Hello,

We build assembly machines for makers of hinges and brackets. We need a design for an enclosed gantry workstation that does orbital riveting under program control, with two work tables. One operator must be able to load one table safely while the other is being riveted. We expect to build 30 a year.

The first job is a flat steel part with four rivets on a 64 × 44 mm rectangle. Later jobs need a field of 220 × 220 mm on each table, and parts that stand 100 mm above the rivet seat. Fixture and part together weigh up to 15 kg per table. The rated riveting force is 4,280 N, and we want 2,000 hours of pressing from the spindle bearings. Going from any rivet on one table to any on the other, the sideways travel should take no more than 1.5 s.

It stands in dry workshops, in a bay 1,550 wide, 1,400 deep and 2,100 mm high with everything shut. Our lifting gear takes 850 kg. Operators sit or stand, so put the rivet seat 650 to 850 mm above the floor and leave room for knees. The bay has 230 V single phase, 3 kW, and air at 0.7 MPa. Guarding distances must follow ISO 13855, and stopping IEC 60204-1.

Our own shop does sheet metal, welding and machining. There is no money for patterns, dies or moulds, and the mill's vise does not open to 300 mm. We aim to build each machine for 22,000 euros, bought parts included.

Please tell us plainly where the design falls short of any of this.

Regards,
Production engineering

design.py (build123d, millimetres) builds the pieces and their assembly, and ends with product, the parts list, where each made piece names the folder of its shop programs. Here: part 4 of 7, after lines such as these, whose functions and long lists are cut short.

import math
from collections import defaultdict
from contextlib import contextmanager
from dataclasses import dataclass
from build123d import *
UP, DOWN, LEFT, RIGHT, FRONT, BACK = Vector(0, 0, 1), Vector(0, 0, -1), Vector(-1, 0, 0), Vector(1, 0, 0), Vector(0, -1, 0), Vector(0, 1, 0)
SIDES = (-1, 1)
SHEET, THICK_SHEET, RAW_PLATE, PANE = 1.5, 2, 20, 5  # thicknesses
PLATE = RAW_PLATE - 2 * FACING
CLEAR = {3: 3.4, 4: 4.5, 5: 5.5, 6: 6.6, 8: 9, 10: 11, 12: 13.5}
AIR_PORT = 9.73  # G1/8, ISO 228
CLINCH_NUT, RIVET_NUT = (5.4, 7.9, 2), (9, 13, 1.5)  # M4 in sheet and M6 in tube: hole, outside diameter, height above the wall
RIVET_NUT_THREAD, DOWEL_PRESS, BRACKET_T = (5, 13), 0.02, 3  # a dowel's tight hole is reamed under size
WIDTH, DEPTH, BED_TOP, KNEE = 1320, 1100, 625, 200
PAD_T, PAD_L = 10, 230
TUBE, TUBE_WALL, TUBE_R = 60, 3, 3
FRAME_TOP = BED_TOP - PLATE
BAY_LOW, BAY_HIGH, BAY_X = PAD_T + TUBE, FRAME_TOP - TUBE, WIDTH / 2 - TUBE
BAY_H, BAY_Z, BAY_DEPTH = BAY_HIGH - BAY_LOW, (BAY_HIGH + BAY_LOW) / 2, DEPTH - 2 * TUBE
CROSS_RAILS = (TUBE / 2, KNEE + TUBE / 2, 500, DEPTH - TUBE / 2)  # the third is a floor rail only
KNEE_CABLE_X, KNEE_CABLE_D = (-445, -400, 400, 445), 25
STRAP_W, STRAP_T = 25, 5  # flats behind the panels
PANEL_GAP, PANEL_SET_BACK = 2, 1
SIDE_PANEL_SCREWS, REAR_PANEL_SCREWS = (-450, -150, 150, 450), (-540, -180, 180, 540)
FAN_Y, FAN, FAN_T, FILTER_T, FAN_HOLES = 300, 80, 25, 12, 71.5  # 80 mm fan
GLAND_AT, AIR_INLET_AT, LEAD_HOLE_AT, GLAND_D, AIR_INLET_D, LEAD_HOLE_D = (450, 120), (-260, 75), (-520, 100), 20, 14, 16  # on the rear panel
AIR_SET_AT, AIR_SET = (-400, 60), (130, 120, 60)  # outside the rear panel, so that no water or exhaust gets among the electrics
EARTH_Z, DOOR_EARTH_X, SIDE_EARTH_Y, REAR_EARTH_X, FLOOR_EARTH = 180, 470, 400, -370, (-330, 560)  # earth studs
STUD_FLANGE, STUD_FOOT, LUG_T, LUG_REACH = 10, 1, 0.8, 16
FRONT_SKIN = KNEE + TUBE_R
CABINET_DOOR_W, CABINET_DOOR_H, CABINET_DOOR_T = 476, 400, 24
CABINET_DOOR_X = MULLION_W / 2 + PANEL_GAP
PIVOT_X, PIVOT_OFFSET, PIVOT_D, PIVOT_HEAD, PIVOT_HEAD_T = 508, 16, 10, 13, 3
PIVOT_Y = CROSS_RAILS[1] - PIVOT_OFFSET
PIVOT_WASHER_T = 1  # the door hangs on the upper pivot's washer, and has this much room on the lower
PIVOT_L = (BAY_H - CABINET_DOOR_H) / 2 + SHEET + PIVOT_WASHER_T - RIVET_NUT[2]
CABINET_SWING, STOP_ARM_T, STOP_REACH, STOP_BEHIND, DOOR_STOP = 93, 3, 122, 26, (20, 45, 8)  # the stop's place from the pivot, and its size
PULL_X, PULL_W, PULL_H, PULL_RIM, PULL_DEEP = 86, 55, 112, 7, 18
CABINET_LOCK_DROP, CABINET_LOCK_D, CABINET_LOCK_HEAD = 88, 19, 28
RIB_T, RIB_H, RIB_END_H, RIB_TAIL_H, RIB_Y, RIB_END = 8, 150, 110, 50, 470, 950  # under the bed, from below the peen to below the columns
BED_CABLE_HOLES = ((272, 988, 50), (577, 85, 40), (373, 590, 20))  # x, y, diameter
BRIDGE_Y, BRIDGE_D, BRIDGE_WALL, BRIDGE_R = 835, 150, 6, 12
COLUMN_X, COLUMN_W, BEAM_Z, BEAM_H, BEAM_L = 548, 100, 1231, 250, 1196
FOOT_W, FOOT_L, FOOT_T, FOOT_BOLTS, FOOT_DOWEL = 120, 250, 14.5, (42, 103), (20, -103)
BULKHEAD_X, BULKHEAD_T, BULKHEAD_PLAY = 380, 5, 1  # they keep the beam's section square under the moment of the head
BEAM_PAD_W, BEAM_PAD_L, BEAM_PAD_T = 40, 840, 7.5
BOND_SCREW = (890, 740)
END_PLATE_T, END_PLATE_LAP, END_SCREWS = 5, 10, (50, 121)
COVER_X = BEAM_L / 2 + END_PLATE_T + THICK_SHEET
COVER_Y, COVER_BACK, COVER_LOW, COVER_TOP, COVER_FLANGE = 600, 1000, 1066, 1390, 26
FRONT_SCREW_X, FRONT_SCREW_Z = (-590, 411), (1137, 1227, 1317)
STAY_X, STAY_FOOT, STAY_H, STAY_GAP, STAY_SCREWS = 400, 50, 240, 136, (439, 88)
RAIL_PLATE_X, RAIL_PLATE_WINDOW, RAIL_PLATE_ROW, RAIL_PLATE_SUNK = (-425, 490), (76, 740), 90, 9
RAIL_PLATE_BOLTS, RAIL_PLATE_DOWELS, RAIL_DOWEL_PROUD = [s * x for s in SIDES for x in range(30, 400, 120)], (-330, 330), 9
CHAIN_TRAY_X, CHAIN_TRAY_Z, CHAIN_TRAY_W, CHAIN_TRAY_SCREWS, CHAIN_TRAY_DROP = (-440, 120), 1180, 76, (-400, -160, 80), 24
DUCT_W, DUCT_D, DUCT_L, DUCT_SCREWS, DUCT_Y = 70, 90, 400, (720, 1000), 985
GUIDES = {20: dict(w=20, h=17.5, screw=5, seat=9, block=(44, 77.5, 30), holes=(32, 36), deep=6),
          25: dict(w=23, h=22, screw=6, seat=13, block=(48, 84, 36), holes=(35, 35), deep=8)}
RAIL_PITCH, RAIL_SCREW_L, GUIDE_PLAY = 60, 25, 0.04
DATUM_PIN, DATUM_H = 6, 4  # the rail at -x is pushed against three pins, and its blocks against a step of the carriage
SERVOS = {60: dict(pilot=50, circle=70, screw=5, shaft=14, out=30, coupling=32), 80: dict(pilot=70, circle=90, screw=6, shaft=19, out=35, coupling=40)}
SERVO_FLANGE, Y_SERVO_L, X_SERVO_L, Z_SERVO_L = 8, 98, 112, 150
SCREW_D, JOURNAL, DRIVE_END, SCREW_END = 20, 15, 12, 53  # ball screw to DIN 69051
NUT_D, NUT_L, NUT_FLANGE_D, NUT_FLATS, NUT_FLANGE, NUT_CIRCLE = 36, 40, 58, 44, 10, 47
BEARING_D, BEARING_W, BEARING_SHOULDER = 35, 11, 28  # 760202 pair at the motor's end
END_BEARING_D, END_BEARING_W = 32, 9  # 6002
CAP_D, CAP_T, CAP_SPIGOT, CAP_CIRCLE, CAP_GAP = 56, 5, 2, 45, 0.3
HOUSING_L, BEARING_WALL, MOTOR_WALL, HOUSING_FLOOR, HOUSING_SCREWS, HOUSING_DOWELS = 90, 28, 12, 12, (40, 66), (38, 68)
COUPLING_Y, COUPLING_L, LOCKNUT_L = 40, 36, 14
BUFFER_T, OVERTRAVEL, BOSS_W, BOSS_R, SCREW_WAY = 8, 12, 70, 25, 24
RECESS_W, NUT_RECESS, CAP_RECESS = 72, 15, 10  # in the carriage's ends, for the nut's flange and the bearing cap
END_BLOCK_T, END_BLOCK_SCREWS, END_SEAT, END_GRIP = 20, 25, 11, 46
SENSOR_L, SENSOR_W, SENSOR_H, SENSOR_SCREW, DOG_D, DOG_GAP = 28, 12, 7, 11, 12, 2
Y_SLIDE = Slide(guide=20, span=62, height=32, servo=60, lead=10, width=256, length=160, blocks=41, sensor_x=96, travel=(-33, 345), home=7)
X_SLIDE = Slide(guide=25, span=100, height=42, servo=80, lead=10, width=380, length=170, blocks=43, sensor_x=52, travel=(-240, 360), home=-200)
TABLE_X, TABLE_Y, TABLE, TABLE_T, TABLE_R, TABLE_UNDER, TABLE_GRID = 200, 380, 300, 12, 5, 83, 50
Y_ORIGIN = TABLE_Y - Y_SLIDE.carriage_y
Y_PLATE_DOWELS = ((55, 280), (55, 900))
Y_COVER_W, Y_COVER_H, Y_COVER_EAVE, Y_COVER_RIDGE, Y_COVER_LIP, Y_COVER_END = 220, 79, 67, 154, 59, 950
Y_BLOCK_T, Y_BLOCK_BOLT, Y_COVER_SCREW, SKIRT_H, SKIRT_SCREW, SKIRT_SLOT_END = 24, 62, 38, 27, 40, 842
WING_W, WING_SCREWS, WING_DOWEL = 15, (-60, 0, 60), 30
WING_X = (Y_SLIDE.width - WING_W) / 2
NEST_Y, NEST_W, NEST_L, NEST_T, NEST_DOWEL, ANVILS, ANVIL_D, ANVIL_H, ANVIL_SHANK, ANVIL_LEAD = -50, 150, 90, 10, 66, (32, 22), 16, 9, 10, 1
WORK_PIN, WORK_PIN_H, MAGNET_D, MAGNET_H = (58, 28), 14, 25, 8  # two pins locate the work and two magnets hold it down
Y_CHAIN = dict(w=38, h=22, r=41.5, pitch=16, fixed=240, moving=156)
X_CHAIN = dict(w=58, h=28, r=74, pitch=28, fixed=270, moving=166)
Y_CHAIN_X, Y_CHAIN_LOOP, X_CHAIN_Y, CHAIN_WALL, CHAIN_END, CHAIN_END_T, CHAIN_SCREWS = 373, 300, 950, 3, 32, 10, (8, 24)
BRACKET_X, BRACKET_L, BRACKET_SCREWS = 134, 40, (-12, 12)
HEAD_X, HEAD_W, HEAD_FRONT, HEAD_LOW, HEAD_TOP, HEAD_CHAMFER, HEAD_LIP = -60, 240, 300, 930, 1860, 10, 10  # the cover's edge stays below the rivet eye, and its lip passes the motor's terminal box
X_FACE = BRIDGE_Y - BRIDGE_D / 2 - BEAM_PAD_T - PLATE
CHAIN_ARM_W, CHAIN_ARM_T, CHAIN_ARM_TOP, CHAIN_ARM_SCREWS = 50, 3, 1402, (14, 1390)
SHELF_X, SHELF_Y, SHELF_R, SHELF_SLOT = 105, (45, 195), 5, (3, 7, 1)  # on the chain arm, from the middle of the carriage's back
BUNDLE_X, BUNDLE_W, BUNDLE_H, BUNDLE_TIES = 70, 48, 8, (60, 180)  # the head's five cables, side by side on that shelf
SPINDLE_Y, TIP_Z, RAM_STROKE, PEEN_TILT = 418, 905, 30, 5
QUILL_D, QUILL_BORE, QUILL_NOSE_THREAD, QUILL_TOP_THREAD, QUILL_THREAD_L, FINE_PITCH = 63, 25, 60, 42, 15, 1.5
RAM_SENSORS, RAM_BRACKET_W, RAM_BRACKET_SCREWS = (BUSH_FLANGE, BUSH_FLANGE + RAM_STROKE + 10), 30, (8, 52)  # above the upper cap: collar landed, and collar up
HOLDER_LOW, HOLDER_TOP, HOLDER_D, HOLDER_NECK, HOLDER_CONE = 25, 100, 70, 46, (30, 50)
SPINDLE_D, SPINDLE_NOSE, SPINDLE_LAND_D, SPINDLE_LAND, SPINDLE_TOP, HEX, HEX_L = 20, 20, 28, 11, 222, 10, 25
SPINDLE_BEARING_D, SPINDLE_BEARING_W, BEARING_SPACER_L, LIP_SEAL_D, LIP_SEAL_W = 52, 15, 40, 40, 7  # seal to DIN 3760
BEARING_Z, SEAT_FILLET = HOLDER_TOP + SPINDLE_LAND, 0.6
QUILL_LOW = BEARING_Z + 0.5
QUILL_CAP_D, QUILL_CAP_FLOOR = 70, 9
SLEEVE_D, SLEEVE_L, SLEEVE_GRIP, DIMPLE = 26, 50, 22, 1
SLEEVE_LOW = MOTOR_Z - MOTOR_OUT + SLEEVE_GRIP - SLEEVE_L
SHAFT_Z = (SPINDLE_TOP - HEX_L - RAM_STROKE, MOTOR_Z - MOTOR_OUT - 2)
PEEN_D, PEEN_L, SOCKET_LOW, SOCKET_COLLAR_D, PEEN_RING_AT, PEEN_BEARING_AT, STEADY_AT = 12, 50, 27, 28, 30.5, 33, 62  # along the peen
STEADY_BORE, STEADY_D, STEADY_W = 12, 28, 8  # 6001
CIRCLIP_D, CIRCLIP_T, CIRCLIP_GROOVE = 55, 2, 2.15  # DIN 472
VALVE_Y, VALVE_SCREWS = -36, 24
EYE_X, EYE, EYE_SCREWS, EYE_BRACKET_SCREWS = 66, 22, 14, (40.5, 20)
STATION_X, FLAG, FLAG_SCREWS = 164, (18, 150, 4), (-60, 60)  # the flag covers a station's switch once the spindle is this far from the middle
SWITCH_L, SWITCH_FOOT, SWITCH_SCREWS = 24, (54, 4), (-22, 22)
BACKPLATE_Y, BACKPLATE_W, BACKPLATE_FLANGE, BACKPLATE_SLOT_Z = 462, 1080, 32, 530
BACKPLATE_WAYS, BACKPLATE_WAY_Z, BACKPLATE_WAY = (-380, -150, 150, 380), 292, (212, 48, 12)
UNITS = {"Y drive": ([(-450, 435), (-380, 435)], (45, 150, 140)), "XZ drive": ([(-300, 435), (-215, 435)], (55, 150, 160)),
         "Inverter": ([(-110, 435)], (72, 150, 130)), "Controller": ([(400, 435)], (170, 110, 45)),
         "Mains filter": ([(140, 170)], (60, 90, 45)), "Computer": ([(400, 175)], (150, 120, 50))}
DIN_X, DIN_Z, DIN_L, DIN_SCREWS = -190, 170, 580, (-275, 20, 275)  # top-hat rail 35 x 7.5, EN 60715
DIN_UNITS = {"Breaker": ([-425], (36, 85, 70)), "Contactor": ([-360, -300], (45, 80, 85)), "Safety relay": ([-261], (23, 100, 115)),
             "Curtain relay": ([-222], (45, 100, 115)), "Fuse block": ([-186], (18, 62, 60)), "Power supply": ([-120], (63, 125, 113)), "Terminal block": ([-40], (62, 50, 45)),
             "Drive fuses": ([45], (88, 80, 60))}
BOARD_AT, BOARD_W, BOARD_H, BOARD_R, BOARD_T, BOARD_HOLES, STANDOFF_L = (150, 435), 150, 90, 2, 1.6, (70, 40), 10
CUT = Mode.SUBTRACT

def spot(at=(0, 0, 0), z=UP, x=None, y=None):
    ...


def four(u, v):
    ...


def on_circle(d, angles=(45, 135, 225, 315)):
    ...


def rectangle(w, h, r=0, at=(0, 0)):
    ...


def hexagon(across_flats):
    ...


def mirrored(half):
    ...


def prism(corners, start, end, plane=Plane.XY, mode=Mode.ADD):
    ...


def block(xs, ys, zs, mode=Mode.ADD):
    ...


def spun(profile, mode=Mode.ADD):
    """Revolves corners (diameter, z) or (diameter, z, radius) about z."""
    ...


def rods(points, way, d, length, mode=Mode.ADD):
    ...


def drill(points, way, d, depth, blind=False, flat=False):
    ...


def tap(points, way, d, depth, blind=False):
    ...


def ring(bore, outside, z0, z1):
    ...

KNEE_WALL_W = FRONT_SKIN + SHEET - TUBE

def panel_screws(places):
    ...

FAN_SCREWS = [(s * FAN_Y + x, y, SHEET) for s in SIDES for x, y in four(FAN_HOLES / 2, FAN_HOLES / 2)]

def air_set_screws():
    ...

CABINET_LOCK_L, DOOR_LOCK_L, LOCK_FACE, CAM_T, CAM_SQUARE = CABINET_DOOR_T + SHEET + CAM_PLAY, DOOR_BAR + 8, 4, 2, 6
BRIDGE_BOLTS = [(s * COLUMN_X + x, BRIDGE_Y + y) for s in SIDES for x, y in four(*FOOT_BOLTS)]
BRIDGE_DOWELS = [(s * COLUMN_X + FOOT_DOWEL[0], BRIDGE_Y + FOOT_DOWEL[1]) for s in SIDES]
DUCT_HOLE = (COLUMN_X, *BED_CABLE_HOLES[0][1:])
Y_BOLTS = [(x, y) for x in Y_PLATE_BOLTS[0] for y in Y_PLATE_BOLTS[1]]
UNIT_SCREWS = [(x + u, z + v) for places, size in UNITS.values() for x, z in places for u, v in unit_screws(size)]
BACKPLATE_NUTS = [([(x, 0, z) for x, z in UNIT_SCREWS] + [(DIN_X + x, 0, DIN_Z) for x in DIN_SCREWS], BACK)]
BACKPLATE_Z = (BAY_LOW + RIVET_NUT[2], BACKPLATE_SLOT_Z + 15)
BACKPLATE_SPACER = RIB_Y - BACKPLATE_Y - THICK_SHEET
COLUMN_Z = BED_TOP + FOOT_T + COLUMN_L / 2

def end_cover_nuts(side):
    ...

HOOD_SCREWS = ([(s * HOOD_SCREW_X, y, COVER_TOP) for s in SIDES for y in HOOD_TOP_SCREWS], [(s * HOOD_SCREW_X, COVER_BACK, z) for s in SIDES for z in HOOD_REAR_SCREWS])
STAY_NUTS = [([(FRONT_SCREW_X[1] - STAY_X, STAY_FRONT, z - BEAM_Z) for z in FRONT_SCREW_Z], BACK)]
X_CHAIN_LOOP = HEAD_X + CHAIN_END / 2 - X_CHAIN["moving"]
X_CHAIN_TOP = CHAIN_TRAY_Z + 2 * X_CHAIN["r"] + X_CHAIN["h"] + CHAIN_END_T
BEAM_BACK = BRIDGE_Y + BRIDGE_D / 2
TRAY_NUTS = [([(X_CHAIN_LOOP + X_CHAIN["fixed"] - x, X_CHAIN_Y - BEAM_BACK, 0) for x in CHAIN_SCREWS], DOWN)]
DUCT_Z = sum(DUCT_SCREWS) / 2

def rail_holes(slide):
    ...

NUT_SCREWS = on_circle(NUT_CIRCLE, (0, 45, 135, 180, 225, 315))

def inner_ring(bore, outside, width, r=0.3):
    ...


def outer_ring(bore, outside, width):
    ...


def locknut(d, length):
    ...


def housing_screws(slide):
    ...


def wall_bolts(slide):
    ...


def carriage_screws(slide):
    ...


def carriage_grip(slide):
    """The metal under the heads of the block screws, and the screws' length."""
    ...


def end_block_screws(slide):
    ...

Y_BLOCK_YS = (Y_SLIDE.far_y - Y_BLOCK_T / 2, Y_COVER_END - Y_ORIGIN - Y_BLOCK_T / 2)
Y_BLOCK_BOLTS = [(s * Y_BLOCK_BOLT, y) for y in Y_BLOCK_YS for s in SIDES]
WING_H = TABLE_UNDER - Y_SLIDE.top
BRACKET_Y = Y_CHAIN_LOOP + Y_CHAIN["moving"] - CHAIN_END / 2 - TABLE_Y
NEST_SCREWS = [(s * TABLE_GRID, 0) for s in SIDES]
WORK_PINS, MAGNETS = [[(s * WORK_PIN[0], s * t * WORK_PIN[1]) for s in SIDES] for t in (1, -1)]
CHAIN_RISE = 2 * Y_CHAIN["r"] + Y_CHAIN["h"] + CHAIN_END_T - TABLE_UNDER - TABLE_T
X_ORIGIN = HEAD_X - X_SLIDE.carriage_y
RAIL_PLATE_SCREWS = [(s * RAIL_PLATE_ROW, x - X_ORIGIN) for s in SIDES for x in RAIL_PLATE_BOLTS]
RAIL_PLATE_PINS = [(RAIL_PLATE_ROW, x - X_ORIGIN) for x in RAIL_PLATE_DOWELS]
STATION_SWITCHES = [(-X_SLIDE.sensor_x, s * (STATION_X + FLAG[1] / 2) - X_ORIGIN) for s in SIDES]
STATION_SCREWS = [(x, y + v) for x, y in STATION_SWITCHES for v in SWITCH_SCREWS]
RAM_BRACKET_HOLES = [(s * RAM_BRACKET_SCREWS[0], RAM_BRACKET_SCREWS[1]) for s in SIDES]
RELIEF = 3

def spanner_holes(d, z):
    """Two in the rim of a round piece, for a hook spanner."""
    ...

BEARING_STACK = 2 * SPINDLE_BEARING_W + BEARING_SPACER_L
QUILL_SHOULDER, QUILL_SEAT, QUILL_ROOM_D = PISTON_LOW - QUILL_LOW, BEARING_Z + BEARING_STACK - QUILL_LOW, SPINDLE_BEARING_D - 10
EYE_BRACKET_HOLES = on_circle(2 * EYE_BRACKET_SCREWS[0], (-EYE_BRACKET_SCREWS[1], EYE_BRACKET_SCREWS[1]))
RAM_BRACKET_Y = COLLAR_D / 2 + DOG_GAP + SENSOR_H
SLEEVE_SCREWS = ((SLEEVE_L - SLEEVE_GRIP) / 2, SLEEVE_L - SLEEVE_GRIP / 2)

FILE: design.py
def make_drive_shaft():
    """The spindle slides along it as the ram moves; it hangs on a set screw that enters its dimple."""
    with BuildPart() as part:
        prism(hexagon(HEX), 0, SHAFT_Z[1] - SHAFT_Z[0])
        drill([(0, -HEX / 2, SLEEVE_LOW + SLEEVE_SCREWS[0] - SHAFT_Z[0])], BACK, 5.2, DIMPLE, blind=True)
    return part.part


SPINDLE_LOW, SPINDLE_HEX = HOLDER_TOP - SPINDLE_NOSE, [(x, y, 0.55) for x, y in hexagon(HEX + 0.2)]
SPINDLE_SEAT, SPINDLE_L, SPINDLE_NUT = SPINDLE_NOSE + SPINDLE_LAND + BEARING_STACK, SPINDLE_TOP - SPINDLE_LOW, 10


def make_spindle():
    nose, land, relief, neck = SPINDLE_D - 0.03, SPINDLE_NOSE + SPINDLE_LAND, SPINDLE_SEAT - 2, SPINDLE_SEAT + SPINDLE_NUT + 1
    with BuildPart() as part:
        spun([(12, 0), (nose - 1, 0), (nose, 0.5), (nose, SPINDLE_NOSE), (SPINDLE_LAND_D, SPINDLE_NOSE), (SPINDLE_LAND_D, land), (SPINDLE_D, land, SEAT_FILLET),
              (SPINDLE_D, relief), (SPINDLE_D - 1.6, relief), (SPINDLE_D - 1.6, relief + RELIEF), (SPINDLE_D, relief + RELIEF), (SPINDLE_D, neck - 1), (SPINDLE_D - 2, neck),
              (SPINDLE_D - 2, SPINDLE_L - 0.5), (SPINDLE_D - 3, SPINDLE_L), (HEX + 2.1, SPINDLE_L), (HEX + 0.1, SPINDLE_L - 1), (0, SPINDLE_L - 1), (0, SPINDLE_L - HEX_L), (12, SPINDLE_L - HEX_L)])
        prism(SPINDLE_HEX, SPINDLE_L - HEX_L, SPINDLE_L, mode=CUT)
    return part.part


def make_spindle_bearing_inner():
    return inner_ring(SPINDLE_D, SPINDLE_BEARING_D, SPINDLE_BEARING_W, 1)


def make_spindle_bearing_outer():
    return outer_ring(SPINDLE_D, SPINDLE_BEARING_D, SPINDLE_BEARING_W)


def make_inner_spacer():
    return ring(SPINDLE_D + 0.1, SPINDLE_LAND_D, 0, BEARING_SPACER_L)


def make_outer_spacer():
    return ring(QUILL_ROOM_D + 2, SPINDLE_BEARING_D - 0.2, 0, BEARING_SPACER_L)


def make_spindle_locknut():
    return locknut(SPINDLE_D, SPINDLE_NUT)


def make_quill_cap():
    """Clamps the outer rings in the quill and holds the lip seal."""
    floor, top = QUILL_CAP_FLOOR, QUILL_CAP_FLOOR + QUILL_THREAD_L
    with BuildPart() as part:
        spun([(LIP_SEAL_D + 1, 0), (QUILL_CAP_D - 4, 0), (QUILL_CAP_D, 2), (QUILL_CAP_D, top - 0.5), (QUILL_CAP_D - 1, top), (QUILL_NOSE_THREAD, top), (QUILL_NOSE_THREAD, floor + RELIEF), (QUILL_NOSE_THREAD + 0.5, floor + RELIEF),
              (QUILL_NOSE_THREAD + 0.5, floor), (LIP_SEAL_D - 3, floor), (LIP_SEAL_D - 3, LIP_SEAL_W), (LIP_SEAL_D, LIP_SEAL_W), (LIP_SEAL_D, 0.5)])
        spanner_holes(QUILL_CAP_D, floor - 3)
    return part.part


def make_lip_seal():
    with BuildPart() as part:
        spun([(SPINDLE_LAND_D + 1, 0), (LIP_SEAL_D + 0.2, 0), (LIP_SEAL_D + 0.2, LIP_SEAL_W), (LIP_SEAL_D - 3, LIP_SEAL_W), (LIP_SEAL_D - 3, 1.5), (SPINDLE_LAND_D + 3, 1.5), (SPINDLE_LAND_D + 3, 6), (SPINDLE_LAND_D - 0.2, 5)])
    return part.part


PEEN_WAY = Vector(math.sin(math.radians(PEEN_TILT)), 0, math.cos(math.radians(PEEN_TILT)))
HOLDER_L = HOLDER_TOP - HOLDER_LOW
PEEN_SHOULDER = PEEN_BEARING_AT + SPINDLE_BEARING_W
PEEN_SEATS = [(SPINDLE_BEARING_D, PEEN_SHOULDER), (QUILL_ROOM_D, PEEN_SHOULDER + 1.5), (STEADY_D, STEADY_AT + STEADY_W + 0.5), (STEADY_D - 6, STEADY_AT + STEADY_W + 2)]
HOLDER_SCREW_Z = HOLDER_L - SPINDLE_NOSE / 2


def make_peen_holder():
    """The peen's socket turns in a tilted bore, with the tip on the spindle's axis."""
    tip, floor = Vector(0, 0, -HOLDER_LOW), HOLDER_L - SPINDLE_NOSE - 0.5
    with BuildPart() as part:
        spun([(0, 0), (HOLDER_D - 4, 0), (HOLDER_D, 2), (HOLDER_D, HOLDER_CONE[0]), (HOLDER_NECK, HOLDER_CONE[1]), (HOLDER_NECK, HOLDER_L - 1), (HOLDER_NECK - 2, HOLDER_L),
              (SPINDLE_D + 1, HOLDER_L), (SPINDLE_D, HOLDER_L - 0.5), (SPINDLE_D, floor), (0, floor)])
        for d, depth in PEEN_SEATS:
            rods([tip], PEEN_WAY, d, depth, CUT)
        rods([tip + PEEN_WAY * PEEN_BEARING_AT], -PEEN_WAY, CIRCLIP_D, CIRCLIP_GROOVE, CUT)
        for way in (FRONT, LEFT):
            tap([way * HOLDER_NECK / 2 + UP * HOLDER_SCREW_Z], -way, 6, (HOLDER_NECK - SPINDLE_D) / 2 + 0.5)
    return part.part


SOCKET_BORE, SOCKET_VENT = PEEN_D + 0.02, 3


def make_peen_socket():
    """From the peen's tip. An O-ring in its mouth grips the peen, which is changed by hand; the bearings stay in the holder."""
    journal, steady, top, groove = SPINDLE_D + 0.01, STEADY_BORE + 0.01, STEADY_AT + STEADY_W, PEEN_D + 3.3
    with BuildPart() as part:
        spun([(SOCKET_BORE + 1, SOCKET_LOW), (SOCKET_COLLAR_D - 1, SOCKET_LOW), (SOCKET_COLLAR_D, SOCKET_LOW + 0.5), (SOCKET_COLLAR_D, PEEN_BEARING_AT), (journal, PEEN_BEARING_AT, SEAT_FILLET), (journal, PEEN_L), (16, PEEN_L + 4),
              (16, STEADY_AT), (steady, STEADY_AT), (steady, top - 0.5), (steady - 1, top), (SOCKET_VENT, top), (SOCKET_VENT, PEEN_L), (SOCKET_BORE, PEEN_L),
              (SOCKET_BORE, PEEN_RING_AT + 1.5), (groove, PEEN_RING_AT + 1.5), (groove, PEEN_RING_AT - 1.5), (SOCKET_BORE, PEEN_RING_AT - 1.5), (SOCKET_BORE, SOCKET_LOW + 0.5)])
    return part.part


def make_peen():
    shank = PEEN_D - 0.02
    with BuildPart() as part:
        spun([(0, 0), (shank - 2, 0), (shank, 1), (shank, PEEN_L - 2.5), (shank - 1.5, PEEN_L), (0, PEEN_L)])
    return part.part


def make_steady_bearing_inner():
    return inner_ring(STEADY_BORE, STEADY_D, STEADY_W)


def make_steady_bearing_outer():
    return outer_ring(STEADY_BORE, STEADY_D, STEADY_W)


def make_circlip():
    lugs = on_circle(CIRCLIP_D - 8, (-19, 19))
    with BuildPart() as part:
        spun([(CIRCLIP_D - 8, 0), (CIRCLIP_D, 0), (CIRCLIP_D, CIRCLIP_T), (CIRCLIP_D - 8, CIRCLIP_T)])
        rods(level(lugs, 0), UP, 6, CIRCLIP_T)
        block((0, CIRCLIP_D), (-5.5, 5.5), (0, CIRCLIP_T), CUT)
        drill(level(lugs, 0), UP, 2.5, CIRCLIP_T)
    return part.part


VALVE_T, VALVE_W, VALVE_Z = 22, 35, (-32, 86)


def make_ram_valve():
    """Lies on z = 0, its solenoid toward +y."""
    with BuildPart() as part:
        block((-VALVE_W / 2, VALVE_W / 2), (VALVE_Z[0], 32), (0, VALVE_T))
        block((-14, 14), (32, VALVE_Z[1]), (1, VALVE_T - 1))
        drill([(0, s * VALVE_SCREWS / 2, 0) for s in SIDES], UP, CLEAR[4], VALVE_T)
    return part.part


PORT_FITTING, PILOT_PORT = [(5, -7), (AIR_PORT, -7), (AIR_PORT, 0), (14, 0), (14, 22), (6.1, 22), (6.1, 8), (5, 8)], (26, 0, 11)


def make_flow_control():
    with BuildPart() as part:
        spun(PORT_FITTING)
    return part.part


def make_check_valve():
    """Lets the air out from under the piston only while its pilot port has pressure, so the ram stays up when the supply is vented."""
    with BuildPart() as part:
        spun(PORT_FITTING)
        rods([PILOT_PORT], LEFT, 11, PILOT_PORT[0] - 4)
        drill([PILOT_PORT], LEFT, 4.1, 10)
    return part.part


def make_eye_bracket():
    start = EYE_BRACKET_HOLES[0][0] - 7
    with BuildPart() as part:
        prism(mirrored([(21, start, 2), (21, EYE_X - 20, 6), (EYE / 2 + 1, EYE_X - 10, 6), (EYE / 2 + 1, EYE_X + EYE / 2 + 1, 3)]), 0, BRACKET_T, Plane(origin=(0, 0, 0), x_dir=FRONT, z_dir=UP))
        drill([(0, 0, 0)], UP, QUILL_D + 4, BRACKET_T)
        drill([(x, y, 0) for x, y in EYE_BRACKET_HOLES], UP, CLEAR[4], BRACKET_T)
        drill([(EYE_X, s * EYE_SCREWS / 2, 0) for s in SIDES], UP, CLEAR[3], BRACKET_T)
    return part.part


def make_rivet_eye():
    with BuildPart() as part:
        prism(rectangle(EYE, EYE, 3), -EYE, 0)
        drill([(0, 0, -EYE)], UP, 10, 1, blind=True, flat=True)
        tap([(0, s * EYE_SCREWS / 2, 0) for s in SIDES], DOWN, 3, 8)
    return part.part


# Layout. The machine is put together below in the order of the shop floor; each call notes a copy's place, its body and its step.
PLACES, BODIES, JOINS, JOINTS, STOPS, COUPLES, DRIVES = defaultdict(list), defaultdict(list, frame=[]), [], [], [], [], []
FRAMES, MOVING, STEPS, STANDARD, EARTHS = [Location()], ["frame"], [[]], {}, {}
SCREW_STANDARDS = {"Cap": "ISO4762", "Button": "ISO7380", "Sunk": "ISO10642", "Set": "ISO4026"}


@contextmanager
def within(frame=Location(), body=None):
    FRAMES.append(FRAMES[-1] * frame)
    MOVING.append(body or MOVING[-1])
    yield
    FRAMES.pop()
    MOVING.pop()


def point(at):
    return [round(v, 3) for v in (FRAMES[-1] * Pos(at)).position]


def heading(way):
    return [round(v, 5) for v in (FRAMES[-1] * Pos(way)).position - FRAMES[-1].position]


def copy(piece, place=Location(), body=None):
    PLACES[piece].append(FRAMES[-1] * place)
    name = f"{piece}-{len(PLACES[piece])}"
    BODIES[body or MOVING[-1]].append(name)
    return name


def put(names, *moves):
    """The moves lead from the copies' place outward."""
    step = {"put": list(names)}
    if len(moves) == 1:
        step |= {"from": heading(moves[0].normalized()), "travel": round(moves[0].length, 1)}
    elif moves:
        step["path"] = [heading(move) for move in moves]
    STEPS[-1].append(step)
    return names


def join(names, others, kind):
    JOINS.extend([name, other, kind] for name in names for other in others)


def fit(piece, places, *moves, body=None, **joins):
    names = put([copy(piece, place, body) for place in (places if isinstance(places, list) else [places])], *moves)
    for kind, others in joins.items():
        join(names, others, kind)
    return names


@contextmanager
def aside(name, *moves):
    """What is fitted inside is built on the bench, and then brought in as one."""
    STEPS.append([])
    yield
    steps, name = STEPS.pop(), f"{name} {sum(map(len, PLACES.values()))}"
    STEPS[-1].append({"group": name, "steps": steps})
    put(["@" + name], *moves)


def screws(kind, d, length, points, way, body=None, then=()):
    """Each head bears at its point, and the shank runs along way."""
    piece = f"{kind} screw M{d}x{length}"
    STANDARD[piece] = f"{SCREW_STANDARDS[kind]} M{d}x{length}"
    return fit(piece, [spot(p, -way) for p in points], -way * (length + 2), *then, body=body)


def dowels(d, length, points, way, into, proud=None):
    """Each stands out of the face at its point, by half its length unless proud is given."""
    piece = f"Dowel {d}x{length}"
    STANDARD[piece] = f"ISO2338 {d}x{length}"
    return fit(piece, [spot(Vector(p) + way * ((proud or length / 2) - length), way) for p in points], way * length, press=into)


def clinch(rows, wall, sheet):
    for points, way in rows:
        fit("Clinch nut", [spot(Vector(p) + way * wall, way) for p in points], way * 6, press=sheet)


def fit_with_nuts(piece, place, rows, wall, *moves):
    with aside(piece.lower(), *moves), within(place):
        clinch(rows, wall, fit(piece, Location()))


def earth(name, at, out, lead, sheet):
    """A welded stud of its own for each earth lead, which leaves along lead."""
    with within(spot(at, out, lead)):
        fit("Earth stud", Location(), UP * 15, weld=sheet)
        fit("Earth lug", Pos(0, 0, STUD_FOOT), UP * 15)
        fit("Lock nut", Pos(0, 0, STUD_FOOT + LUG_T), UP * 15)
        EARTHS[name] = Vector(point((LUG_REACH, 0, STUD_FOOT + 2.3)))


def joint(name, kind, moves, at, axis, span=None, on=None, stops=(), **more):
    JOINTS.append({"name": name, "type": kind, "on": on or MOVING[-1], "moves": moves, "at": point(at), "axis": heading(axis), **({"range": list(span)} if span else {}), **more})
    STOPS.extend({"joint": name, "at": end, "between": pair} for end, pair in stops)


def level(points, z):
    return [(*p, z) for p in points]


def copies(piece, shape):
    return [place * shape for place in PLACES[piece]]


def facing(x, y, z):
    return spot((x, y, z), BACK, RIGHT)

def weld_base():
    leg_x, leg_ys, low, high = BAY_X + TUBE / 2, (TUBE / 2, DEPTH - TUBE / 2), BAY_LOW - TUBE / 2, BAY_HIGH + TUBE / 2
    skin = PANEL_SET_BACK + SHEET + STRAP_T / 2
    strap_zs = (BAY_LOW + STRAP_W / 2, BAY_HIGH - STRAP_W / 2)
    legs, feet = {}, {}
    for s in SIDES:
        with aside("side frame", UP * 50):
            foot = feet[s] = fit("Base side rail", spot((s * leg_x, DEPTH / 2, low), BACK, y=DOWN))
            legs[s] = [fit("Leg", Pos(s * leg_x, y, (PAD_T + FRAME_TOP) / 2), way * 80, weld=foot)[0] for y, way in zip(leg_ys, (FRONT, BACK))]
            head = fit("Base side rail", spot((s * leg_x, DEPTH / 2, high), BACK, y=UP), UP * 80, weld=legs[s])
            for y, leg in zip((PAD_L / 2, DEPTH - PAD_L / 2), legs[s]):
                fit("Corner pad", Pos(s * leg_x, y, 0), DOWN * 30, weld=[leg, *foot])
            fit("Middle pad", Pos(s * leg_x, DEPTH / 2, 0), DOWN * 30, weld=foot)
            for z, rail in zip(strap_zs, (foot, head)):
                fit("Side strap", spot((s * (WIDTH / 2 - skin), DEPTH / 2, z), BACK, y=RIGHT), RIGHT * s * 30, weld=rail)
            fit("Knee wall", spot((s * (BAY_X + TUBE_R + SHEET), TUBE + KNEE_WALL_W / 2, BAY_Z), LEFT * s, y=UP), LEFT * s * 30, weld=legs[s][:1])
            feet[s] += head
        if s < 0:
            lows = [fit("Base cross rail", spot((0, y, low), LEFT, y=DOWN), RIGHT * 80) for y in CROSS_RAILS[1:]]
            highs = [fit("Knee rail" if y == CROSS_RAILS[1] else "Base cross rail", spot((0, y, high), RIGHT, y=UP), RIGHT * 80) for y in (*CROSS_RAILS[:2], CROSS_RAILS[3])]
    STEPS[-1][-1] |= {"from": heading(RIGHT)}
    for s in SIDES:
        join(lows[0] + lows[1], feet[s][:1], "weld")
        join(highs[1], feet[s][1:], "weld")
        join(lows[2] + highs[2], legs[s][1:], "weld")
        join(highs[0], legs[s][:1], "weld")
    for s in SIDES:
        fit("Door surround", spot((0, FRONT_SKIN + SHEET / 2, BAY_Z), FRONT * s, RIGHT * s), BACK * 100, LEFT * s * 10, UP * 600, weld=lows[0] + highs[1])
    mullion = fit("Mullion", Pos(0, FRONT_SKIN, BAY_Z), BACK * 100, weld=lows[0] + highs[1])
    fit("Door stop", [facing(s * (PIVOT_X - STOP_REACH), PIVOT_Y + STOP_BEHIND - DOOR_STOP[2], BAY_LOW + DOOR_STOP[1] / 2) for s in SIDES], UP * 60, FRONT * 300, weld=lows[0])
    floor = fit("Floor", Pos(0, 0, BAY_LOW), BACK * DEPTH, weld=sum(lows, []))
    for z, rail in zip(strap_zs, (lows[2], highs[2])):
        fit("Rear strap", spot((0, DEPTH - skin, z), RIGHT, y=BACK), BACK * 30, weld=rail)
    earth("frame", (*FLOOR_EARTH, BAY_LOW + SHEET), UP, BACK, floor)
    for rail, y, z, way in ((lows[0], CROSS_RAILS[1], BAY_LOW, UP), (highs[1], CROSS_RAILS[1], BAY_HIGH, DOWN), (lows[1], CROSS_RAILS[2], BAY_LOW, UP)):
        fit("Rivet nut", [spot((s * PIVOT_X, y - PIVOT_OFFSET, z), way) for s in SIDES], way * 60, BACK * DEPTH, crimp=rail)
    for way in (FRONT, BACK):
        fit("Knee grommet", [spot(Vector(x, CROSS_RAILS[1], high) + way * TUBE / 2, way) for x in KNEE_CABLE_X], way * 15, snap=highs[1])
    return mullion


def fit_backplate():
    with aside("backplate", UP * 600):
        plate = fit("Backplate", Pos(0, BACKPLATE_Y, 0))
        with within(Pos(0, BACKPLATE_Y, 0)):
            clinch(BACKPLATE_NUTS, THICK_SHEET, plate)
        with within(spot((0, BACKPLATE_Y, 0), FRONT, RIGHT)):
            fit("Edge guard", [Pos(x, BACKPLATE_WAY_Z) for x in BACKPLATE_WAYS], UP * 15, snap=plate)
            holes = [(BOARD_AT[0] + x, BOARD_AT[1] + y) for x, y in four(*BOARD_HOLES)]
            fit("Standoff", [Pos(p) for p in level(holes, -THICK_SHEET)], DOWN * 15, press=plate)
            fit("Interface board", Pos(*BOARD_AT, STANDOFF_L - THICK_SHEET), UP * 20)
            screws("Cap", 3, 6, level(holes, STANDOFF_L - THICK_SHEET + BOARD_T), DOWN)
            for name, (places, size) in UNITS.items():
                fit(name, [Pos(*at) for at in places], UP * 30)
            screws("Cap", 4, 8, level(UNIT_SCREWS, 2), DOWN)
            rail = fit("DIN rail", Pos(DIN_X, DIN_Z), UP * 20)
            screws("Cap", 4, 6, [(DIN_X + x, DIN_Z, 1) for x in DIN_SCREWS], DOWN)
            for name, (places, size) in DIN_UNITS.items():
                fit(name, [Pos(x, DIN_Z) for x in places], UP * 30, snap=rail)
    screws("Cap", 6, 16, [(s * PIVOT_X, CROSS_RAILS[2] - PIVOT_OFFSET, BACKPLATE_Z[0] + THICK_SHEET) for s in SIDES], DOWN)


def fit_bed():
    with aside("bed", UP * (RIB_H + 40)):
        bed = fit("Bed", Pos(0, 0, FRAME_TOP))
        rib = fit("Cross rib", facing(0, RIB_Y, FRAME_TOP), DOWN * 30, weld=bed)
        fit("Side rib", [spot((s * COLUMN_X, 0, FRAME_TOP), LEFT, BACK) for s in SIDES], DOWN * RIB_H, weld=bed + rib)
    for s in SIDES:
        fit("Backplate spacer", facing(s * PIVOT_X, RIB_Y - BACKPLATE_SPACER, BACKPLATE_SLOT_Z), RIGHT * s * 60, DOWN * 60, RIGHT * s * 150)
    screws("Cap", 6, 16, [(s * PIVOT_X, BACKPLATE_Y, BACKPLATE_SLOT_Z) for s in SIDES], BACK, then=[DOWN * 100, FRONT * 500])
    for piece, holes in (("Large bed grommet", [DUCT_HOLE] + [(s * BED_CABLE_HOLES[0][0], BED_CABLE_HOLES[0][1]) for s in SIDES]), ("Small bed grommet", [(s * BED_CABLE_HOLES[1][0], BED_CABLE_HOLES[1][1]) for s in SIDES])):
        fit(piece, [Pos(*hole[:2], BED_TOP) for hole in holes], UP * 30, snap=bed)
    return bed


def fit_cam_lock(name, piece, wall, length):
    """In the frame of the lock. A quarter turn of the key swings the cam clear."""
    put([copy(piece), copy(f"{piece} barrel", body=name)], DOWN * (length + 10))
    fit(f"{piece} nut", Pos(0, 0, wall), UP * 40)
    fit(f"{piece} cam", Pos(0, 0, length), UP * 15, body=name)
    screws("Button", 4, 8, [(0, 0, length + CAM_T)], DOWN, name)
    joint(name, "hinge", name, (0, 0, 0), UP, (0, 90))


def hang_cabinet_door(side, mullion):
    name = ("left", "right")[side > 0] + " cabinet door"
    with within(body=name), aside(name, FRONT * 35, LEFT * side * 45, FRONT * 200):
        door = fit(name.capitalize(), facing(side * (CABINET_DOOR_X + CABINET_DOOR_W / 2), FRONT_SKIN, BAY_Z))
        arm = fit("Stop arm", spot((side * PIVOT_X, PIVOT_Y, BAY_Z - CABINET_DOOR_H / 2 + SHEET + STOP_ARM_T / 2), DOWN * side, LEFT * side), BACK * 40, weld=door)
        earth(name, (side * DOOR_EARTH_X, FRONT_SKIN + SHEET, EARTH_Z + 40), BACK, DOWN, door)
        with within(facing(side * PULL_X, FRONT_SKIN, BAY_Z)):
            join(put([copy("Pull frame"), copy("Pull cup")], DOWN * 30)[:1], door, "snap")
        with within(spot((side * PULL_X, FRONT_SKIN, BAY_Z - CABINET_LOCK_DROP), BACK, LEFT * side)):
            fit_cam_lock(name + " lock", "Cabinet lock", SHEET, CABINET_LOCK_L)
    # The cam is fitted behind the lip once the door hangs.
    cam_steps = [STEPS[-1][-2]["steps"].pop() for _ in range(2)]
    for z, way in ((BAY_LOW, UP), (BAY_HIGH, DOWN)):
        foot = Vector(side * PIVOT_X, PIVOT_Y, z) + way * RIVET_NUT[2]
        with aside("pivot", way * (PIVOT_L + 5), BACK * 60), within(spot(foot, way)):
            fit("Door pivot", Location())
            if way == DOWN:
                fit("Pivot washer", Pos(0, 0, PIVOT_L - PIVOT_WASHER_T), DOWN * (PIVOT_L + 5))
        screws("Cap", 6, 55, [foot + way * (PIVOT_L + PIVOT_HEAD_T)], -way, then=[BACK * 150])
    STEPS[-1].extend(reversed(cam_steps))
    joint(name, "hinge", name, (side * PIVOT_X, PIVOT_Y, BAY_Z), UP * side, (0, CABINET_SWING), after={name + " lock": 90}, holds_by="hand",
          stops=[(0, door + mullion), (CABINET_SWING, arm + [f"Door stop-{1 + (side > 0)}"])])


def close_cabinet():
    skin = PANEL_SET_BACK + SHEET
    for s, (behind, deep, screw) in zip(SIDES, (("Fan", FAN_T, 35), ("Air filter", FILTER_T, 20))):
        with within(spot((s * (WIDTH / 2 - skin), DEPTH / 2, BAY_Z), RIGHT * s, y=UP)):
            with aside("side panel", UP * 60):
                earth(("side panel", s), (s * (SIDE_EARTH_Y - DEPTH / 2), EARTH_Z - BAY_Z, 0), DOWN, FRONT, fit("Side panel", Location()))
                fit(behind, [spot((t * FAN_Y, 0, 0), DOWN, RIGHT) for t in SIDES], DOWN * 30)
                screws("Button", 4, screw, FAN_SCREWS, DOWN)
                fit("Lock nut", [spot((x, y, -deep), DOWN) for x, y, _ in FAN_SCREWS], DOWN * 15)
            screws("Button", 5, 8, panel_screws(SIDE_PANEL_SCREWS), DOWN)
    with within(spot((0, DEPTH - skin, BAY_Z), BACK, y=UP)):
        with aside("rear panel", UP * 90):
            panel = fit("Rear panel", Location())
            earth("rear panel", (-REAR_EARTH_X, EARTH_Z - BAY_Z, 0), DOWN, FRONT, panel)
            for piece, its_nut, (x, z) in (("Mains gland", "Gland nut", GLAND_AT), ("Air inlet", "Air inlet nut", AIR_INLET_AT)):
                fit_in_panel([piece], spot((-x, z, SHEET), DOWN, RIGHT), SHEET, its_nut)
            fit("Panel grommet", Pos(-LEAD_HOLE_AT[0], LEAD_HOLE_AT[1], SHEET), UP * 15, snap=panel)
            fit("Air set", Pos(-AIR_SET_AT[0], AIR_SET_AT[1], SHEET), UP * 30)
            screws("Cap", 4, 12, level(air_set_screws(), SHEET + 2), DOWN)
            fit("Lock nut", [spot(p, DOWN) for p in level(air_set_screws(), 0)], DOWN * 15)
        screws("Button", 5, 8, panel_screws(REAR_PANEL_SCREWS), DOWN)


def fit_in_panel(pieces, place, wall=SHEET, its_nut="Panel nut"):
    with within(place):
        put([copy(piece) for piece in pieces], DOWN * 70)
        fit(its_nut, Pos(0, 0, wall), UP * 70)


def bearing(name, place, inner_body, *moves):
    return put([copy(f"{name} inner", place, inner_body), copy(f"{name} outer", place)], *moves)


def build_slide(slide, axis, body, plate, force, speed, side=1, end_piece="End block", brake=False):
    """In the slide's frame. axis is X, Y or Z; body names the carriage and its joint; force is the servo's rated torque through the screw, at 90%."""
    guide, servo, z, half = GUIDES[slide.guide], SERVOS[slide.servo], slide.height, slide.length / 2
    size, turning = "Small" if slide.servo == 60 else "Large", f"{body} screw"

    def on_axis(y, way=BACK):
        return spot((0, y, z), way, RIGHT)
    dowels(DATUM_PIN, 16, level(slide.datum_pins, 0), UP, plate, DATUM_H)
    fit(f"{axis} rail", [Pos(s * slide.span, slide.rail_y) for s in SIDES], UP * 30)
    screws("Cap", guide["screw"], RAIL_SCREW_L, [(s * slide.span, slide.rail_y + y, guide["seat"]) for s in SIDES for y in rail_holes(slide)], DOWN)
    for y in (slide.carriage_y + slide.blocks, slide.carriage_y - slide.blocks):
        fit(f"{'Small' if slide.guide == 20 else 'Large'} guide block", [Pos(s * slide.span, y) for s in SIDES], FRONT * (y - slide.rail_y + slide.rail / 2 + 50), body=body)
    dowels(6, 24, [(0, y, 0) for y in HOUSING_DOWELS], UP, plate)
    fit("Sensor", [Pos(side * slide.sensor_x, y) for y in slide.sensor_ys], UP * 20)
    screws("Cap", 3, 10, [(side * slide.sensor_x, y + SENSOR_SCREW, SENSOR_H - 3) for y in slide.sensor_ys], DOWN)
    if slide is X_SLIDE:
        fit("Station switch", [Pos(p) for p in level(STATION_SWITCHES, 0)], UP * 30)
        screws("Cap", 3, 10, level(STATION_SCREWS, SWITCH_FOOT[1]), DOWN)
    nut_y, to_end = slide.carriage_y - half + NUT_RECESS, SCREW_END - slide.carriage_y + half
    with aside("ball screw", UP * 100):
        screw, ball_nut = put([copy(f"{axis} ball screw", on_axis(0), turning), copy(f"{axis} ball nut", on_axis(nut_y), body)])
        with within(body=body):
            carriage = fit(f"{axis} carriage", Pos(0, slide.carriage_y), BACK * (to_end + 5))
            screws("Cap", 6, 20, [(x, nut_y - NUT_FLANGE, z + v) for x, v in NUT_SCREWS], BACK)
            near = fit("Buffer", on_axis(slide.carriage_y + half - CAP_RECESS), BACK * to_end, glue=carriage)
            far = fit("Buffer", on_axis(nut_y - NUT_FLANGE, FRONT), FRONT * (nut_y - slide.far_y + 10), glue=[ball_nut])
            fit("Short dog" if slide.guide == 20 else "Long dog", Pos(side * slide.sensor_x, slide.carriage_y, slide.under), DOWN * 30)
            screws("Cap", 5, 30, [(side * slide.sensor_x, slide.carriage_y, slide.under + 20)], DOWN)
            if slide is X_SLIDE:
                with within(spot((-slide.sensor_x, slide.carriage_y, slide.under - DATUM_H), DOWN, RIGHT)):
                    fit("Station flag", Location(), UP * 30)
                    screws("Sunk", 4, 10, [(0, y, FLAG[2]) for y in FLAG_SCREWS], DOWN)
        cap = fit("Bearing cap", on_axis(0, FRONT), BACK * 70)
        for k in range(2):
            bearing("Thrust bearing", on_axis(CAP_SPIGOT + k * BEARING_W), turning, BACK * 60)
        fit(f"{size} drive housing", Location(), BACK * 70)
        for angles, way in (((45, 315), RIGHT), ((135, 225), LEFT)):
            screws("Cap", 4, 35, [(x, BEARING_WALL, z + v) for x, v in on_circle(CAP_CIRCLE, angles)], FRONT, then=[way * 40])
        fit("Screw locknut", on_axis(CAP_SPIGOT + 2 * BEARING_W), BACK * 80, body=turning)
        join(bearing("End bearing", on_axis(slide.far_y - 0.5 - END_BEARING_W), turning, FRONT * 30)[:1], [screw], "press")
        end = fit(end_piece, Pos(0, slide.far_y - (Y_BLOCK_T / 2 if slide is Y_SLIDE else 0)), FRONT * 30)
    grip, length = carriage_grip(slide)
    screws("Cap", guide["screw"], length, [(x, slide.carriage_y + y, slide.under + grip) for x, y in carriage_screws(slide)], DOWN, body)
    screws("Cap", 6, 25, level(housing_screws(slide), HOUSING_FLOOR), DOWN)
    screws("Cap", 8, 60, level(Y_BLOCK_BOLTS[:2] if slide is Y_SLIDE else end_block_screws(slide) + wall_bolts(slide), END_GRIP), DOWN)
    clutch = fit(f"{size} coupling", on_axis(COUPLING_Y), BACK * 60, body=turning, clamp=[screw])
    motor = put([copy(f"{axis} servo", spot((0, HOUSING_L, z), BACK, RIGHT * side)), copy(f"{axis} rotor", on_axis(HOUSING_L), turning)], BACK * 50)
    join(clutch, motor[1:], "clamp")
    screws("Cap", servo["screw"], 16, [(x, HOUSING_L + SERVO_FLANGE, z + v) for x, v in on_circle(servo["circle"])], FRONT)
    low, high = slide.travel[0] - OVERTRAVEL, slide.travel[1] + OVERTRAVEL
    joint(body, "slide", body, (0, slide.carriage_y, z), BACK, (low, high), stops=[(low, far + end), (high, near + cap)])
    joint(turning, "hinge", turning, (0, 0, z), BACK)
    COUPLES.append({"follows": turning, "drive": body, "ratio": -360 / slide.lead, "between": [screw, ball_nut], "unit": True})
    DRIVES.append({"joint": body, "by": motor, "rated": force, "peak": 3 * force, "speed": speed, "brake": brake})
    return carriage


def build_table(side, bed):
    body, eave = ("left", "right")[side > 0] + " table", Y_COVER_W / 2
    dowels(8, 20, [(side * x, y, BED_TOP) for x, y in Y_PLATE_DOWELS], UP, bed)
    with within(Pos(side * TABLE_X, Y_ORIGIN, BED_TOP + PLATE)):
        plate = fit("Y plate", Location() if side > 0 else spot((0, 0, -PLATE), DOWN, LEFT), UP * 40)
        screws("Cap", 8, 35, [(side * (x - TABLE_X), y - Y_ORIGIN, 0) for x, y in Y_BOLTS], DOWN)
        carriage = build_slide(Y_SLIDE, "Y", body, plate, 715, 500, side, "Y front block")
        fit("Y rear arch", Pos(0, Y_BLOCK_YS[1]), UP * 90)
        screws("Cap", 8, 60, level(Y_BLOCK_BOLTS[2:], END_GRIP), DOWN)
        for s in SIDES:
            fit("Y skirt", spot((s * eave - SHEET * (s > 0), 0, 0), RIGHT, BACK), RIGHT * s * 25)
            screws("Button", 4, 8, [(s * eave, y, SKIRT_SCREW) for y in Y_BLOCK_YS], LEFT * s)
        fit("Y cover", Location(), UP * 40)
        screws("Button", 4, 8, [(s * Y_COVER_SCREW, y, Y_COVER_H) for s in SIDES for y in Y_BLOCK_YS], DOWN)
        with within(Pos(0, Y_SLIDE.carriage_y, TABLE_UNDER), body):
            dowels(6, 45, [(s * WING_X, WING_DOWEL, -WING_H) for s in SIDES], UP, carriage, 35)
            fit("Wing", [spot((s * WING_X, 0, -WING_H / 2), BACK, y=UP) for s in SIDES], UP * 40)
            table = fit("Table", Location(), UP * 30)
            screws("Sunk", 6, 50, [(s * WING_X, y, TABLE_T) for s in SIDES for y in WING_SCREWS], DOWN)
            with within(Pos(0, NEST_Y, TABLE_T)):
                dowels(8, 20, [(s * NEST_DOWEL, 0, 0) for s in SIDES], UP, table)
                with aside("nest", UP * 30):
                    nest = fit("Nest", Location())
                    fit("Anvil", [Pos(p) for p in level(four(*ANVILS), NEST_T)], UP * 20, press=nest)
                    dowels(6, 24, level(WORK_PINS, NEST_T), UP, nest, WORK_PIN_H)
                    fit("Work magnet", [Pos(p) for p in level(MAGNETS, NEST_T)], UP * 20)
                    screws("Sunk", 5, 16, level(MAGNETS, NEST_T + MAGNET_H), DOWN)
                screws("Sunk", 8, 20, level(NEST_SCREWS, NEST_T), DOWN)
                fit("Sensor", spot((0, 0, NEST_T), UP, y=RIGHT * side), UP * 20)
                screws("Cap", 3, 10, [(side * SENSOR_SCREW, 0, NEST_T + SENSOR_H - 3)], DOWN)
    floor, x = BED_TOP + PLATE, side * Y_CHAIN_X
    loop = spot((x, Y_CHAIN_LOOP, floor + Y_CHAIN["r"] + Y_CHAIN["h"] / 2), UP, BACK)
    put([copy("Y drag chain", loop), copy("Y chain end", loop, body)], UP * 120)
    screws("Button", 4, 10, [(x, Y_CHAIN_LOOP + Y_CHAIN["fixed"] - y, floor + CHAIN_WALL) for y in CHAIN_SCREWS], DOWN)
    with within(spot((side * TABLE_X, TABLE_Y + BRACKET_Y, floor + TABLE_UNDER + TABLE_T), UP, RIGHT * side), body):
        fit("Chain bracket", Location(), UP * 30)
        screws("Button", 4, 10, [(BRACKET_X, y, BRACKET_T) for y in BRACKET_SCREWS], DOWN)
        screws("Button", 4, 12, [(Y_CHAIN_X - TABLE_X, CHAIN_END / 2 - y, CHAIN_RISE + BRACKET_T) for y in CHAIN_SCREWS], DOWN)


def build_bridge(bed):
    # The feet are reamed after welding, to the bed's holes.
    dowels(10, 30, level(BRIDGE_DOWELS, BED_TOP), UP, bed)
    with aside("bridge", UP * 200):
        beam = fit("Beam", spot((0, BRIDGE_Y, BEAM_Z), RIGHT, FRONT))
        pads = fit("Beam pad", [spot((0, X_FACE + PLATE + BEAM_PAD_T / 2, BEAM_Z + s * RAIL_PLATE_ROW), RIGHT, y=FRONT) for s in SIDES], FRONT * 30, weld=beam)
        for s in SIDES:
            fit("Bulkhead", spot((s * BULKHEAD_X, BRIDGE_Y, BEAM_Z - BULKHEAD_PLAY / 2), RIGHT * s, y=UP), RIGHT * s * (BEAM_L / 2 - BULKHEAD_X + 10), weld=beam)
            column = fit("Column", Pos(s * COLUMN_X, BRIDGE_Y, COLUMN_Z), DOWN * 50, weld=beam)
            fit("Foot", Pos(s * COLUMN_X, BRIDGE_Y, BED_TOP), DOWN * 50, weld=column)
            fit("Beam end plate", spot((s * BEAM_L / 2, BRIDGE_Y, BEAM_Z), RIGHT * s, y=UP), RIGHT * s * 30, weld=beam)
    screws("Cap", 12, 30, level(BRIDGE_BOLTS, BED_TOP + FOOT_T), DOWN)
    screws("Button", 5, 10, [(s * COLUMN_X - COLUMN_W / 2, *BOND_SCREW) for s in SIDES], RIGHT)
    duct = fit("Cable duct", Pos(COLUMN_X, BEAM_BACK, DUCT_Z), BACK * 40)
    screws("Button", 5, 10, [(COLUMN_X, BEAM_BACK + 2, z) for z in DUCT_SCREWS], FRONT)
    fit("Duct cover", Pos(COLUMN_X, BEAM_BACK + DUCT_D, DUCT_Z), BACK * 20, snap=duct)
    with within(spot((X_ORIGIN, X_FACE, BEAM_Z), FRONT, DOWN)):
        dowels(6, 16, level(RAIL_PLATE_PINS, -PLATE), UP, pads[:1], RAIL_DOWEL_PROUD)
        plate = fit("Rail plate", Location(), UP * 40)
        screws("Cap", 8, 20, level(RAIL_PLATE_SCREWS, -RAIL_PLATE_SUNK), DOWN)
        carriage = build_slide(X_SLIDE, "X", "saddle", plate, 1350, 500)
    fit_with_nuts("Chain tray", Pos(0, BEAM_BACK, CHAIN_TRAY_Z), TRAY_NUTS, THICK_SHEET, BACK * 40)
    screws("Button", 5, 10, [(x, BEAM_BACK + THICK_SHEET, CHAIN_TRAY_Z - CHAIN_TRAY_DROP) for x in CHAIN_TRAY_SCREWS], FRONT)
    loop = Pos(X_CHAIN_LOOP, X_CHAIN_Y, CHAIN_TRAY_Z + X_CHAIN["r"] + X_CHAIN["h"] / 2)
    put([copy("X drag chain", loop), copy("X chain end", loop, "saddle")], BACK * 90)
    screws("Button", 4, 8, [(X_CHAIN_LOOP + X_CHAIN["fixed"] - x, X_CHAIN_Y, CHAIN_TRAY_Z + CHAIN_WALL) for x in CHAIN_SCREWS], DOWN)
    with within(Pos(HEAD_X, 0, 0), "saddle"):
        back = X_FACE - X_SLIDE.under
        with aside("chain arm", UP * 80), within(Pos(0, back, X_CHAIN_TOP)):
            arm = fit("Chain arm", Location())
            for y, out in zip(SHELF_Y, (FRONT, BACK)):
                fit("Shelf edging", spot((BUNDLE_X, y, CHAIN_ARM_T / 2), RIGHT, y=-out), out * 15, clamp=arm)
        screws("Cap", 5, 12, [(s * CHAIN_ARM_SCREWS[0], back + CHAIN_ARM_T, CHAIN_ARM_SCREWS[1]) for s in SIDES], FRONT)
        screws("Button", 4, 12, [(CHAIN_END / 2 - x, X_CHAIN_Y, X_CHAIN_TOP + CHAIN_ARM_T) for x in CHAIN_SCREWS], DOWN)
        fit("Cable tie", [Pos(BUNDLE_X, back + y, X_CHAIN_TOP) for y in BUNDLE_TIES], UP * 20, tie=arm)
    fit_with_nuts("Cover stay", Pos(STAY_X, 0, BEAM_Z), STAY_NUTS, THICK_SHEET, FRONT * 120)
    screws("Cap", 5, 12, [(STAY_SCREWS[0], X_FACE - THICK_SHEET, BEAM_Z + s * STAY_SCREWS[1]) for s in SIDES], BACK)
    for s, piece in zip(SIDES, ("Left end cover", "Motor cover")):
        fit_with_nuts(piece, Pos(s * COVER_X, 0, 0), end_cover_nuts(s), THICK_SHEET, RIGHT * s * 230)
        screws("Button", 4, 6, [(s * COVER_X, BRIDGE_Y + y, BEAM_Z + z) for y, z in four(*END_SCREWS)], LEFT * s)
    fit("Front cover", Pos(0, COVER_Y, 0), FRONT * 40)
    screws("Button", 4, 8, [(x, COVER_Y, z) for x in FRONT_SCREW_X for z in FRONT_SCREW_Z], BACK)
    fit("Hood", Location(), BACK * 280)
    screws("Button", 4, 8, HOOD_SCREWS[0], DOWN)
    screws("Button", 4, 8, HOOD_SCREWS[1], FRONT)
    return carriage

def build_ram():
    """The spindle in its quill. The spacers set its two bearings apart, against the side load of the peen."""
    between = BEARING_Z + SPINDLE_BEARING_W
    with within(body="ram"):
        spindle = fit("Spindle", Pos(0, 0, SPINDLE_LOW), body="spindle")
        bearing("Spindle bearing", Pos(0, 0, BEARING_Z), "spindle", UP * 130)
        fit("Inner spacer", Pos(0, 0, between), UP * 110, body="spindle")
        fit("Outer spacer", Pos(0, 0, between), UP * 110)
        bearing("Spindle bearing", Pos(0, 0, between + BEARING_SPACER_L), "spindle", UP * 80)
        fit("Spindle locknut", Pos(0, 0, SPINDLE_LOW + SPINDLE_SEAT), UP * 60, body="spindle")
        quill = fit("Quill", Pos(0, 0, QUILL_LOW), UP * 130)
        with aside("quill cap", DOWN * 60):
            cap = fit("Quill cap", Pos(0, 0, BEARING_Z - QUILL_CAP_FLOOR))
            fit("Lip seal", Pos(0, 0, BEARING_Z - QUILL_CAP_FLOOR), DOWN * 15, press=cap)
        joint("spindle bearing", "hinge", "spindle", (0, 0, BEARING_Z), UP)
    return spindle, quill


def build_peen_cartridge():
    holder = fit("Peen holder", Pos(0, 0, HOLDER_LOW))
    with within(spot((0, 0, 0), PEEN_WAY, y=BACK)):
        with aside("peen socket", DOWN * 60):
            socket = fit("Peen socket", Location(), body="peen")
            grip = fit("Peen ring", Pos(0, 0, PEEN_RING_AT), DOWN * 15, body="peen")
            for name, at in (("Peen bearing", PEEN_BEARING_AT), ("Steady bearing", STEADY_AT)):
                join(bearing(name, Pos(0, 0, at), "peen", UP * 50)[:1], socket, "press")
        fit("Circlip", Pos(0, 0, PEEN_BEARING_AT - CIRCLIP_T), DOWN * 20, snap=holder)
        fit("Peen", Location(), DOWN * 50, body="peen", press=grip)
        joint("peen", "hinge", "peen", (0, 0, PEEN_BEARING_AT), UP)
    return holder


def fit_ram_sensors():
    """In the frame of the upper cap's top."""
    with aside("ram sensors", UP * 90):
        fit("Ram bracket", Location())
        fit("Sensor", [spot((0, RAM_BRACKET_Y, z), FRONT, y=UP) for z in RAM_SENSORS], FRONT * 20)
        screws("Cap", 3, 10, [(0, RAM_BRACKET_Y + 3 - SENSOR_H, z + SENSOR_SCREW) for z in RAM_SENSORS], BACK)
        fit("Sensor nut", [spot((0, RAM_BRACKET_Y + BRACKET_T, z + SENSOR_SCREW), BACK) for z in RAM_SENSORS], BACK * 10)
    screws("Cap", 4, 10, level(RAM_BRACKET_HOLES, BRACKET_T), DOWN)
